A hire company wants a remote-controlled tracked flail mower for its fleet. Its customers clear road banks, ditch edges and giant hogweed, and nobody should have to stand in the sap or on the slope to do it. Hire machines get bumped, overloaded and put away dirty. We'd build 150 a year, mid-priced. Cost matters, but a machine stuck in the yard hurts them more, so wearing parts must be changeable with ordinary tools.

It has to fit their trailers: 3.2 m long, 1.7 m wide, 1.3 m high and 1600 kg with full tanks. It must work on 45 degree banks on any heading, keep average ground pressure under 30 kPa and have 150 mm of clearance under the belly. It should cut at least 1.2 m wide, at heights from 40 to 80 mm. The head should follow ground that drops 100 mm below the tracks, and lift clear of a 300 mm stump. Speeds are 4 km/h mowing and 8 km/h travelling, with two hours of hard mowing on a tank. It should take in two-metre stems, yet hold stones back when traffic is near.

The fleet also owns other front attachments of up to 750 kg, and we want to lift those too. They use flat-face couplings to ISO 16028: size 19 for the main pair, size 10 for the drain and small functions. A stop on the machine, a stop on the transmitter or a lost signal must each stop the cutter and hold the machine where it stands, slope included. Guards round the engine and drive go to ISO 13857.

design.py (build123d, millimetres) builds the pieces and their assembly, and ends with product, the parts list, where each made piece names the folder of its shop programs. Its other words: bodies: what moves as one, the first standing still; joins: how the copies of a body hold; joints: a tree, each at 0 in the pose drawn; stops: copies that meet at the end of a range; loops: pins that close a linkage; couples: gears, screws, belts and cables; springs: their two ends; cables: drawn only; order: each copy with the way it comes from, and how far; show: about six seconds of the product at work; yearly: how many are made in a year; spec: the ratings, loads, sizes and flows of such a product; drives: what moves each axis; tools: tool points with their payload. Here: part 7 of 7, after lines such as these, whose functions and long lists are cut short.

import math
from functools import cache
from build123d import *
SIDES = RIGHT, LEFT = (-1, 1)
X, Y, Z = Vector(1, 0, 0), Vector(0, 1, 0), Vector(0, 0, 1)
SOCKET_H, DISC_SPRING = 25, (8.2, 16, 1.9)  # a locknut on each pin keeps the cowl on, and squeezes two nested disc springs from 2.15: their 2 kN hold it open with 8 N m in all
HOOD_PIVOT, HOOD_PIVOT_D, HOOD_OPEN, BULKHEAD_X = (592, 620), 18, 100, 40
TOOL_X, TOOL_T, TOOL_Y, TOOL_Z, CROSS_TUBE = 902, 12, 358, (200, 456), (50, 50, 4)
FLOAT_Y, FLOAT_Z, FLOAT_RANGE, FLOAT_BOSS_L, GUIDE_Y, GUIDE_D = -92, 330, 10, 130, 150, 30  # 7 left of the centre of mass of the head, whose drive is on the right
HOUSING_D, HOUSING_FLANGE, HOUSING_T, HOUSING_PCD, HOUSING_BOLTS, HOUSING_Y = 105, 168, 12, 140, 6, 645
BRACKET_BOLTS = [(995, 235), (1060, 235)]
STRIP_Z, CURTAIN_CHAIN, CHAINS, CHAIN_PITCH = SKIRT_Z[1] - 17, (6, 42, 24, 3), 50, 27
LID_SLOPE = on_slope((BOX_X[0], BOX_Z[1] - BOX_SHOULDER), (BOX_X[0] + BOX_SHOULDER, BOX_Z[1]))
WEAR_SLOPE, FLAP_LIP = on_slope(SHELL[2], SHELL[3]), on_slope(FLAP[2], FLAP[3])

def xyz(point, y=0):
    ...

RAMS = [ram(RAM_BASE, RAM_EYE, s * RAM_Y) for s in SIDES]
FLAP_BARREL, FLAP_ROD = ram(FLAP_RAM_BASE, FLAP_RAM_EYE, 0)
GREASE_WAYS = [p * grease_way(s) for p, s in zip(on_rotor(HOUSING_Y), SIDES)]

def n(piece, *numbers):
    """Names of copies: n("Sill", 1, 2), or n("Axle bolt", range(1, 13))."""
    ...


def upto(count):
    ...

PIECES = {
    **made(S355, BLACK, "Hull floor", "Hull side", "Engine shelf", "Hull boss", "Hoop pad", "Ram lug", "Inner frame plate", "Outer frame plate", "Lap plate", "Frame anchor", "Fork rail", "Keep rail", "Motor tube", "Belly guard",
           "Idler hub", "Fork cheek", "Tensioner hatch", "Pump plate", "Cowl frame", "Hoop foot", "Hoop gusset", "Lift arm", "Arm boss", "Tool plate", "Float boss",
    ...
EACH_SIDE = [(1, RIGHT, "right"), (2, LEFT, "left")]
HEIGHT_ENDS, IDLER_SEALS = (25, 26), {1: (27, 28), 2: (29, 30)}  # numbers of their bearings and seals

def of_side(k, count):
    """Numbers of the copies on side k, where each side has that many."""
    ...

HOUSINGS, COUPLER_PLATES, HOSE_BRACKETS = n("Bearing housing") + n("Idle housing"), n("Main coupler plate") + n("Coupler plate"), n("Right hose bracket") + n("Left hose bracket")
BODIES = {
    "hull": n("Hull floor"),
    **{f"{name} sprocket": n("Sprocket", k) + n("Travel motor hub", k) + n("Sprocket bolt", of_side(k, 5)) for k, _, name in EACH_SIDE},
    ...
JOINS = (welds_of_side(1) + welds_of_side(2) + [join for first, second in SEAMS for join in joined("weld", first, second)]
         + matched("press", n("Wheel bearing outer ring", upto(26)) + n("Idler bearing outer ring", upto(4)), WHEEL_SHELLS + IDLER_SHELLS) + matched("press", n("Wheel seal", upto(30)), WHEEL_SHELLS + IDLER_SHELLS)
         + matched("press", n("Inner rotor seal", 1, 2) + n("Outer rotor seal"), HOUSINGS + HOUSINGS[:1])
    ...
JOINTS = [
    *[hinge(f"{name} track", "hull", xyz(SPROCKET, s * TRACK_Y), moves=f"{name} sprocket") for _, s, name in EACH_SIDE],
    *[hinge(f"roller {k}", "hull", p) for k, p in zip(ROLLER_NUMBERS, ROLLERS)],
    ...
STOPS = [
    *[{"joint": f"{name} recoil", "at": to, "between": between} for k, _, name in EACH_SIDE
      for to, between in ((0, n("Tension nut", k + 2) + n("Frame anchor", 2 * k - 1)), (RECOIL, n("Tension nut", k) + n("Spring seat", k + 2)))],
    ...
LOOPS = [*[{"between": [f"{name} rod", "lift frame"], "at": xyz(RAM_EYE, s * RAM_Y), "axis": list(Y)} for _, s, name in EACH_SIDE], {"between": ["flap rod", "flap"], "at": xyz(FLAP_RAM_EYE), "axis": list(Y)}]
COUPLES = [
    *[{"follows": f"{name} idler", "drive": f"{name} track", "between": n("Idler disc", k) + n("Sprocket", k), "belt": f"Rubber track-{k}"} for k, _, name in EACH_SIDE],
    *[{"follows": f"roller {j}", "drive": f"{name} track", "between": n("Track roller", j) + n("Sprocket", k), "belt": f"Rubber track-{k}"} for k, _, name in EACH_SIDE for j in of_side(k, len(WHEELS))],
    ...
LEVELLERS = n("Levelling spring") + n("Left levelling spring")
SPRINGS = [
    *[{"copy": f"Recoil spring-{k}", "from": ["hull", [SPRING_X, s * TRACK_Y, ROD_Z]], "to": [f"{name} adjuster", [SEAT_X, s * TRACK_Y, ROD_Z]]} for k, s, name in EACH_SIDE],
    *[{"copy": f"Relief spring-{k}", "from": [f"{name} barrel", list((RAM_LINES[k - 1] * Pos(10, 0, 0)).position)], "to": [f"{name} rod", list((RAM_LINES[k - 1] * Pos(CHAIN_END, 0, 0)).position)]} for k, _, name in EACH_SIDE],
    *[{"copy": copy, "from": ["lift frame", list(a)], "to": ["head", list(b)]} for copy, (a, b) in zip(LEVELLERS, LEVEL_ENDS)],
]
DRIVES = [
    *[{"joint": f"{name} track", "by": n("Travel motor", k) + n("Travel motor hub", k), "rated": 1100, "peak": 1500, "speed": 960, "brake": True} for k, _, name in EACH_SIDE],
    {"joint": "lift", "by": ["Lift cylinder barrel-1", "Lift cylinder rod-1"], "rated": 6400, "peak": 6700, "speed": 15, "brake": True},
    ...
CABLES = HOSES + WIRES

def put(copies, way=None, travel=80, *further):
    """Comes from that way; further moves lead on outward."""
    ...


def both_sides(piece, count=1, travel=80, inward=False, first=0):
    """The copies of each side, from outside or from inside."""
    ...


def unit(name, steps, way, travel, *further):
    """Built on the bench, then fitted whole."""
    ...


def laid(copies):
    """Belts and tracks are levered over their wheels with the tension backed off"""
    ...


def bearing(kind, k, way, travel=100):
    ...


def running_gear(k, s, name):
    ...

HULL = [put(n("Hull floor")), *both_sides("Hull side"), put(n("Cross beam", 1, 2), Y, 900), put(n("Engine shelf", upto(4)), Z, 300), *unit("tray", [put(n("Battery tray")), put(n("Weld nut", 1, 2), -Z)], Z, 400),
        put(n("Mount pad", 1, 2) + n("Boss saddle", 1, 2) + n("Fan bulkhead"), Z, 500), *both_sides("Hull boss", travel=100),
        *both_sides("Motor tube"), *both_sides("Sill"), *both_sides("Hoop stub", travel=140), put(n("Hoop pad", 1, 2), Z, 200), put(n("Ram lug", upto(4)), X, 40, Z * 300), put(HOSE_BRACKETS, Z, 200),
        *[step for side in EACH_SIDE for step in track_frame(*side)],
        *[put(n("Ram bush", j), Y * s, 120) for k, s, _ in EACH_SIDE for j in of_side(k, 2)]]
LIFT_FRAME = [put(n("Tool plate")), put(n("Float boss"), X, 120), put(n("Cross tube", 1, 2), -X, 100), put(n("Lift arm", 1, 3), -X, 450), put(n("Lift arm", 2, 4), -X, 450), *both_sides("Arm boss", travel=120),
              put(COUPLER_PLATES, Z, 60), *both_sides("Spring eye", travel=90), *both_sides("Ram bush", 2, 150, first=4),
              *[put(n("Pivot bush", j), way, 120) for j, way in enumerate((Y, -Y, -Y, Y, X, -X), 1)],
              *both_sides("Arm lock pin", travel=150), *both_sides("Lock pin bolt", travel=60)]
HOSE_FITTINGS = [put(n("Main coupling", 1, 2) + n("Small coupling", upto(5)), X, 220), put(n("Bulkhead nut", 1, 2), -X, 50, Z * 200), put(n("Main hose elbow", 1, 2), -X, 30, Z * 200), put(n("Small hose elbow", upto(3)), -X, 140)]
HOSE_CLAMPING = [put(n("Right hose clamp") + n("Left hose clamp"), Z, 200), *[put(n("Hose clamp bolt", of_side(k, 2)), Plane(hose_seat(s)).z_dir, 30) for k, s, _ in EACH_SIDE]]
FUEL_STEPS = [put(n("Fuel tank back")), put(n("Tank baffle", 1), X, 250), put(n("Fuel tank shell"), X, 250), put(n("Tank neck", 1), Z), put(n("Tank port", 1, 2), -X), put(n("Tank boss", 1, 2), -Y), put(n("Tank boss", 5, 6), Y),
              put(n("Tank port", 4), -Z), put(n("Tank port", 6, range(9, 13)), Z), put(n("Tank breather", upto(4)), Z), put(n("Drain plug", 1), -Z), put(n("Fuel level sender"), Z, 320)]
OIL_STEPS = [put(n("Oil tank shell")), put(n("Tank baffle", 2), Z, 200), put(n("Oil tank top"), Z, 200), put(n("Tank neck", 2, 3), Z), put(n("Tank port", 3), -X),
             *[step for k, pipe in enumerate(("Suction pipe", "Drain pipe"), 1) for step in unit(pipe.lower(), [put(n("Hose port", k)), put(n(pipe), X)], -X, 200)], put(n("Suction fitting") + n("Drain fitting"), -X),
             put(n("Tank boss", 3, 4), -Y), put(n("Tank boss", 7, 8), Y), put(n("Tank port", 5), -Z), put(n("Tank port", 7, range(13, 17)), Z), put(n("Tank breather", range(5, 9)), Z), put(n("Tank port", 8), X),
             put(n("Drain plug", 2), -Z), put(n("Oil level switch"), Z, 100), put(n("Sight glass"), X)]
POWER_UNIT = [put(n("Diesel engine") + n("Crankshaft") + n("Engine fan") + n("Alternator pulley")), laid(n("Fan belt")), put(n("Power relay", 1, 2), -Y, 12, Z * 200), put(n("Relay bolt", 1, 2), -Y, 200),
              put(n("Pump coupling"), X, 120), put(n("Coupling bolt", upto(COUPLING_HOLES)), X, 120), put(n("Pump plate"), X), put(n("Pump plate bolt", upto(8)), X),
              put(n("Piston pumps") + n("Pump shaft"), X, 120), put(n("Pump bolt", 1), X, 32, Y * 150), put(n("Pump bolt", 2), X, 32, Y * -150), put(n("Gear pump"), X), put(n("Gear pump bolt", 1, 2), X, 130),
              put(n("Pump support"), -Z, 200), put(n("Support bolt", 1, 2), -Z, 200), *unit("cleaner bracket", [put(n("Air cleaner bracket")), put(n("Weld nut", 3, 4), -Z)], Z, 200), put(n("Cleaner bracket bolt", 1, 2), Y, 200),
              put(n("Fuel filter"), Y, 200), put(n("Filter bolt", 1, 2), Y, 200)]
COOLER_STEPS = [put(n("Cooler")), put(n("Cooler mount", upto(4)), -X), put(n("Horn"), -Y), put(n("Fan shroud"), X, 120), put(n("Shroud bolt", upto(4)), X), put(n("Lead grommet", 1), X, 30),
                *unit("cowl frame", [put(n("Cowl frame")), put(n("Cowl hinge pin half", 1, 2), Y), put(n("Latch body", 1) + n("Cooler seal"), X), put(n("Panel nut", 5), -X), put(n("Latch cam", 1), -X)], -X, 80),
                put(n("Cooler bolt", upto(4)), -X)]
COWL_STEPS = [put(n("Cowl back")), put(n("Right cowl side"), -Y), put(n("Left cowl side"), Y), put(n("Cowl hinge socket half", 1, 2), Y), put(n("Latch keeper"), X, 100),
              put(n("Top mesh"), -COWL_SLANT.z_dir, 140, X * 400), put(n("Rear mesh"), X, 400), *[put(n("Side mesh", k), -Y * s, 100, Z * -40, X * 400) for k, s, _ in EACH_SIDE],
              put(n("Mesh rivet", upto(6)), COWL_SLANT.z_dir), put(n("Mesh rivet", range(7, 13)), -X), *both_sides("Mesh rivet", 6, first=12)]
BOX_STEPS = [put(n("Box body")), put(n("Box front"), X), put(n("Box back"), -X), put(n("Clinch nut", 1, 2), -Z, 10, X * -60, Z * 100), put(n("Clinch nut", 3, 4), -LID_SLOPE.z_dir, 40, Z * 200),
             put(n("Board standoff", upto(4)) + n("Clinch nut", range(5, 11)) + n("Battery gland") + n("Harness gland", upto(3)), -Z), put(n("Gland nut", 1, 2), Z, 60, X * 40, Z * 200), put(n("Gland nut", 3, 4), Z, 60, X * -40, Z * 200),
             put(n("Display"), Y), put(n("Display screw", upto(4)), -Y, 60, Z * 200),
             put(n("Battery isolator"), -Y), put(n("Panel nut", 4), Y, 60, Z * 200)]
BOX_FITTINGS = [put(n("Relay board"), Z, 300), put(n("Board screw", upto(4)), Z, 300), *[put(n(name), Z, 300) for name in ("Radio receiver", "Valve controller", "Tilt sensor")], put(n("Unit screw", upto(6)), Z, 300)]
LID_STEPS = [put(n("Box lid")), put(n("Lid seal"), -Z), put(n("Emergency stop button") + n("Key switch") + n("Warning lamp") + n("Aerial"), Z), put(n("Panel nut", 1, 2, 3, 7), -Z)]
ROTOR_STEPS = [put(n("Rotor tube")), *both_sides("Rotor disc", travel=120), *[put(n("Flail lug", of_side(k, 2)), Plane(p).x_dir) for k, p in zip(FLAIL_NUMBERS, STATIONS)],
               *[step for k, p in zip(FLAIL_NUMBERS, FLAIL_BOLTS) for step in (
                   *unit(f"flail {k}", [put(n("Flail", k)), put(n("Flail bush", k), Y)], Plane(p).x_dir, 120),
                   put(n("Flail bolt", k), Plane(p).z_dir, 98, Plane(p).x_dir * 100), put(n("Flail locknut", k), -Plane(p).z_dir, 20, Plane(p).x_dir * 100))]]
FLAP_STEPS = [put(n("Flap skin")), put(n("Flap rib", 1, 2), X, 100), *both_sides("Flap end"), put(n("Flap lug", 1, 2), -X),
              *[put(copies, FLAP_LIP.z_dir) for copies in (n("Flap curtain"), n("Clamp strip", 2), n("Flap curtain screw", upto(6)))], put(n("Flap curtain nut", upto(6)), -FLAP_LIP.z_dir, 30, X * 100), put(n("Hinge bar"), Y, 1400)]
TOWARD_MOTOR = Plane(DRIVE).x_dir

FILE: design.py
HEAD_STEPS = [
    put(n("Head shell")), put(n("Weld nut", range(9, 15)), X), put(n("Weld nut", range(15, 21)), -Z), put(n("Drive side plate"), -Y), put(n("Idle side plate"), Y),
    put(n("Chain bar"), X, 120), put(n("Chain comb"), X), put(n("Hinge fork", 1, 2), X), put(n("Mount web", upto(4)), -X, 200), put(n("Mount deck"), Z, 120),
    *unit("mount", [put(n("Mount plate")), put(n("Float pin"), -X), put(n("Guide pad", 1, 2), X)], -X, 80), put(n("Deck lug", 1, 2), Z, 120), put(n("Spring eye", 3, 4), Z, 300), put(n("Jack lug"), Y, 80, Z * 200),
    *unit("wear skin", [put(n("Wear skin")), put(n("Weld nut", range(21, 25)), -WEAR_SLOPE.z_dir)], X, 220, Z * -400), put(n("Wear skin bolt", upto(4)), WEAR_SLOPE.z_dir, 220),
    put(n("Belt guard post", 1, 2), -Y, 120),
    *unit("rotor", ROTOR_STEPS, -Z, 400), put(n("Drive stub"), -Y, 200), put(n("Idle stub"), Y, 200), *both_sides("Stub screw", 6, 200),
    *[step for k, s, name in EACH_SIDE for step in (
        *unit(f"{name} housing", [put([HOUSINGS[k - 1]]), put(n("Inner rotor seal", k), -Y * s), *[put([copy], Plane(GREASE_WAYS[k - 1]).z_dir) for copy in n("Nipple extension") * (s == RIGHT) + n("Grease nipple", k)]], Y * s, 150),
        bearing("Rotor", k, Y * s, 150))],
    *[put(n(name), -Y, 120) for name in ("Bearing circlip", "Pulley spacer", "Outer rotor seal")], put(n("End washer", 3), Y), put(n("End bolt", 3), Y), put(n("Bearing cover"), Y),
    put(n("Housing bolt", upto(HOUSING_BOLTS)), -Y, 120), put(n("Cover bolt", upto(HOUSING_BOLTS)), Y, 120),
    put(n("Motor plate"), Y, 60, Z * 250), put(n("Motor plate bolt", upto(4)), -Y, 120), put(n("Jack stud"), TOWARD_MOTOR, 120), put(n("Jack nut"), TOWARD_MOTOR, 120),
    put(n("Head motor") + n("Head motor shaft"), Y, 99, Z * 300), put(n("Head motor bolt", 1, 2), Y, 40, TOWARD_MOTOR * 300),
    put(n("Pulley key", 1), X, 40, Y * -100), put(n("Pulley key", 2), TOWARD_MOTOR, 150), *[put(n(name, 1, 2), -Y, 120) for name in ("Pulley", "End washer", "End bolt")], laid(n("Wedge belt", upto(3))),
    *unit("belt guard", [put(n("Belt guard rim")), put(n("Belt guard face"), -Y)], -Y, 120), put(n("Belt guard bolt", 1, 2), -Y),
    *unit("height roller", [put(n("Height roller tube")), *both_sides("Height roller hub"), *[step for j, s in zip(HEIGHT_ENDS, SIDES) for step in (bearing("Wheel", j, Y * s), put(n("Wheel seal", j), Y * s))]], -Z, 200),
    *[step for k, s, name in EACH_SIDE for step in unit(f"{name} bracket", [put(n("Roller bracket", k)), put(n("Height roller stub", k), -Y * s)], Y * s, 120)],
    *both_sides("Bracket bolt", 2, 120), *[put(n("Bracket locknut", j), -Y * s, 25, X * (990 - x), (X + Z) * -150) for k, s, _ in EACH_SIDE for j, (x, _) in zip(of_side(k, 2)[::-1], BRACKET_BOLTS[::-1])],
    put(n("Curtain chain", upto(CHAINS)), -Z, 60), put(n("Chain rod"), Y, 1400), *both_sides("Skid", travel=120), *both_sides("Skid bolt", 3, 120), put(n("Hinge strip"), Z), put(n("Hinge strip bolt", upto(6)), Z),
    *unit("flap", FLAP_STEPS, Z, 250), *both_sides("Hinge bolt", travel=120),
    put(n("Flap cylinder barrel") + n("Flap cylinder rod"), Z, 250), put(n("Flap pin", 1, 2), Y, 60, Z * 250), put(n("Flap cross bolt", 1, 2), Plane(FLAP_BARREL).z_dir, 200),
    put(n("Cross bolt locknut", 5), -Plane(FLAP_BARREL).z_dir, 11, X * -60, Y * 100), put(n("Cross bolt locknut", 6), -Plane(FLAP_BARREL).z_dir, 21, Y * 100),
    put(n("Rear curtain"), -X, 17, Z * -300), put(n("Clamp strip", 1), -X, 17, Z * -300), put(n("Rear curtain bolt", upto(6)), -X, 150),
]
ORDER = [
    *HULL, *[step for side in EACH_SIDE for step in running_gear(*side)], put(n("Name plate"), -Y, 50), put(n("Name plate screw", 1, 2), -Y, 50),
    *unit("lift frame", LIFT_FRAME, X, 450), *[put(n("Lift pin", k), -Y * s, 140, Z * 500) for k, s, _ in EACH_SIDE], *[put(n("Lift pin bolt", of_side(k, 2)), -Y * s, 60, Z * 500) for k, s, _ in EACH_SIDE],
    *[put(n("Lift cylinder barrel", k) + n("Lift cylinder rod", k), X, 80, Z * 300) for k in (1, 2)], *both_sides("Ram base pin", travel=350), *both_sides("Ram eye pin", travel=350),
    put(n("Ram cross bolt", upto(4)), Plane(RAMS[0][0]).z_dir, 250), put(n("Cross bolt locknut", upto(4)), -Plane(RAMS[0][0]).z_dir, 30), *HOSE_FITTINGS,
    *both_sides("Relief chain", travel=300), *both_sides("Chain bolt", travel=300), *both_sides("Relief spring", travel=300),
    put(n("Grommet", 1, 2) + n("Water grommet") + n("Lead grommet", 2, 3, 4), X, 30),
    put(n("Battery"), Z, 400), *unit("strap", [put(n("Battery strap")), put(n("Battery pad"), -Z, 250)], Z, 400), put(n("Strap bolt", 1, 2), Z, 400), put(n("Terminal fuse"), Z, 400), put(n("Valve block"), Z, 300), put(n("Valve bolt", 1, 2), -Y, 400),
    *unit("fuel tank", FUEL_STEPS, Z, 450), put(n("Engine mount", upto(6)), Z, 400), *unit("power unit", POWER_UNIT, Z, 500), put(n("Engine bolt", upto(4)), Z, 30), put(n("Support bolt", 3, 4), Z, 600),
    *unit("oil tank", OIL_STEPS, Z, 350), put(n("Tank shim", upto(8)), Z, 300), *both_sides("Tank bolt", 4, 400), *HOSE_CLAMPING, put(n("Filler cap", 1, 2) + n("Return filter"), Z, 300),
    put(n("Muffler"), Z, 250), put(n("Muffler bolt", 1, 2), Z, 250), put(n("Muffler stay"), X, 60, Z * 300), put(n("Muffler stay bolt", upto(4)), X, 60, Z * 300),
    put(n("Air cleaner"), Z, 200), put(n("Air cleaner bolt", 1, 2), Z, 250), put(n("Heat shield"), Z, 200), put(n("Shield screw", 1, 2), -Y, 350),
    put(n("Post stud", upto(3)), -Y, 550), put(n("Guard post", upto(3)), -Y, 550), put(n("Exhaust guard"), -Y, 350), put(n("Right engine guard"), -Y, 40, Z * 600), put(n("Left engine guard"), Y, 40, Z * 600),
    *both_sides("Guard bolt", 3, 350), put(n("Post bolt", upto(3)), -Y, 350),
    *unit("cooler", COOLER_STEPS, -X, 400), put(n("Cowl frame bolt", upto(4)), -X),
    *unit("fan arch", [put(n("Fan arch")), put(n("Fan guard"), X), put(n("Cooler stay"), Z)], Z, 600),
    *both_sides("Arch bolt", 2, 350), put(n("Stay bolt", 1, 2), X), put(n("Battery hatch"), -X), put(n("Battery hatch bolt", upto(4)), -X),
    *unit("cowl", COWL_STEPS, Z, SOCKET_H + 16, X * -350), put(n("Hinge disc spring", 1, 2), Z, 20, Y * 100), put(n("Hinge locknut", 1, 2), Z, 20, Y * 100),
    *unit("stand", [put(n("Box stand")), *both_sides("Weld nut", 2, 40, inward=True, first=4), put(n("Small weld nut", upto(4)), -Z, 200)], Z, 550), put(n("Tank shim", range(9, 13)), Z, 300),
    *both_sides("Stand bolt", 2, 400), *unit("box", BOX_STEPS, Z, 400), put(n("Box screw", upto(4)), Z, 400), *BOX_FITTINGS,
    *unit("lid", LID_STEPS, Z, 60, X * 30, Z * 200), put(n("Lid screw", 1, 2), Z, 200), put(n("Lid screw", 3, 4), LID_SLOPE.z_dir, 30, Z * 200),
    *unit("hoop", [put(n("Roll hoop")), put(n("Hoop foot", 1, 2), -Z), *both_sides("Hoop gusset", travel=60, inward=True), put(n("Lamp tab", 1, 2), -Z),
                   put(n("Hoop grommet", 1), -X), put(n("Hoop grommet", 2), -Z), put(n("Work lamp"), X), *both_sides("Lamp bolt", travel=40)], Z, 700),
    put(n("Hoop bolt", upto(8)), Z, 700),
    {"group": "hood", "steps": [put(n("Hood")), put(n("Hood bulkhead"), -X), put(n("Latch arm"), -X), put(n("Latch body", 2), Z), put(n("Panel nut", 6), -Z)]},
    {**put(["@hood"], Z, 550), "turn": {"at": list(xyz(HOOD_PIVOT)), "axis": list(Y), "angle": HOOD_OPEN / 2}}, put(n("Latch cam", 2), -Z, 30, Y * 450),
    *both_sides("Hood pivot", travel=400), *both_sides("Hood bolt", travel=400), put(n("Belly guard", 1, 2), -Z, 150), put(n("Belly bolt", upto(8)), -Z, 150), laid(n("Rubber track", 1, 2)),
    *unit("head", HEAD_STEPS, X, 200), put(n("Float washer"), -X, 30, Z * 800), put(n("Float screw", 1, 2), -X, 60, Z * 800),
    put(n("Float guide", 1, 2), -X, 120, Z * 800), put(n("Float bolt", 1, 2), -X, 120, Z * 800), put(LEVELLERS, Z, 400),
]

product = {
    "name": "Remote-controlled tracked flail mower",
    "yearly": 150,
    "pieces": PIECES, "bodies": BODIES, "joins": JOINS, "joints": JOINTS, "stops": STOPS, "loops": LOOPS, "couples": COUPLES, "springs": SPRINGS, "drives": DRIVES, "cables": CABLES, "order": ORDER,
    "tools": [{"on": "Tool plate-1", "at": [TOOL_X + TOOL_T, 0, FLOAT_Z], "payload_kg": 750}],
    "show": [{"move": {"lift": 30, "crank": 720}, "seconds": 1.5},
             {"move": {"flap": 90, "rotor": 720, "float": 8}, "seconds": 1.5},
             {"move": {"lift": 0, "float": 0, "rotor": 1440, "crank": 1440}, "seconds": 1.5},
             {"move": {"right track": 360, "left track": 360, "flap": 0, "rotor": 2880, "crank": 2880}, "seconds": 2, "steady": True}],
    "spec": {"size": [2900, 1500, 1300], "grams": 1450000, "volts": 12},
}
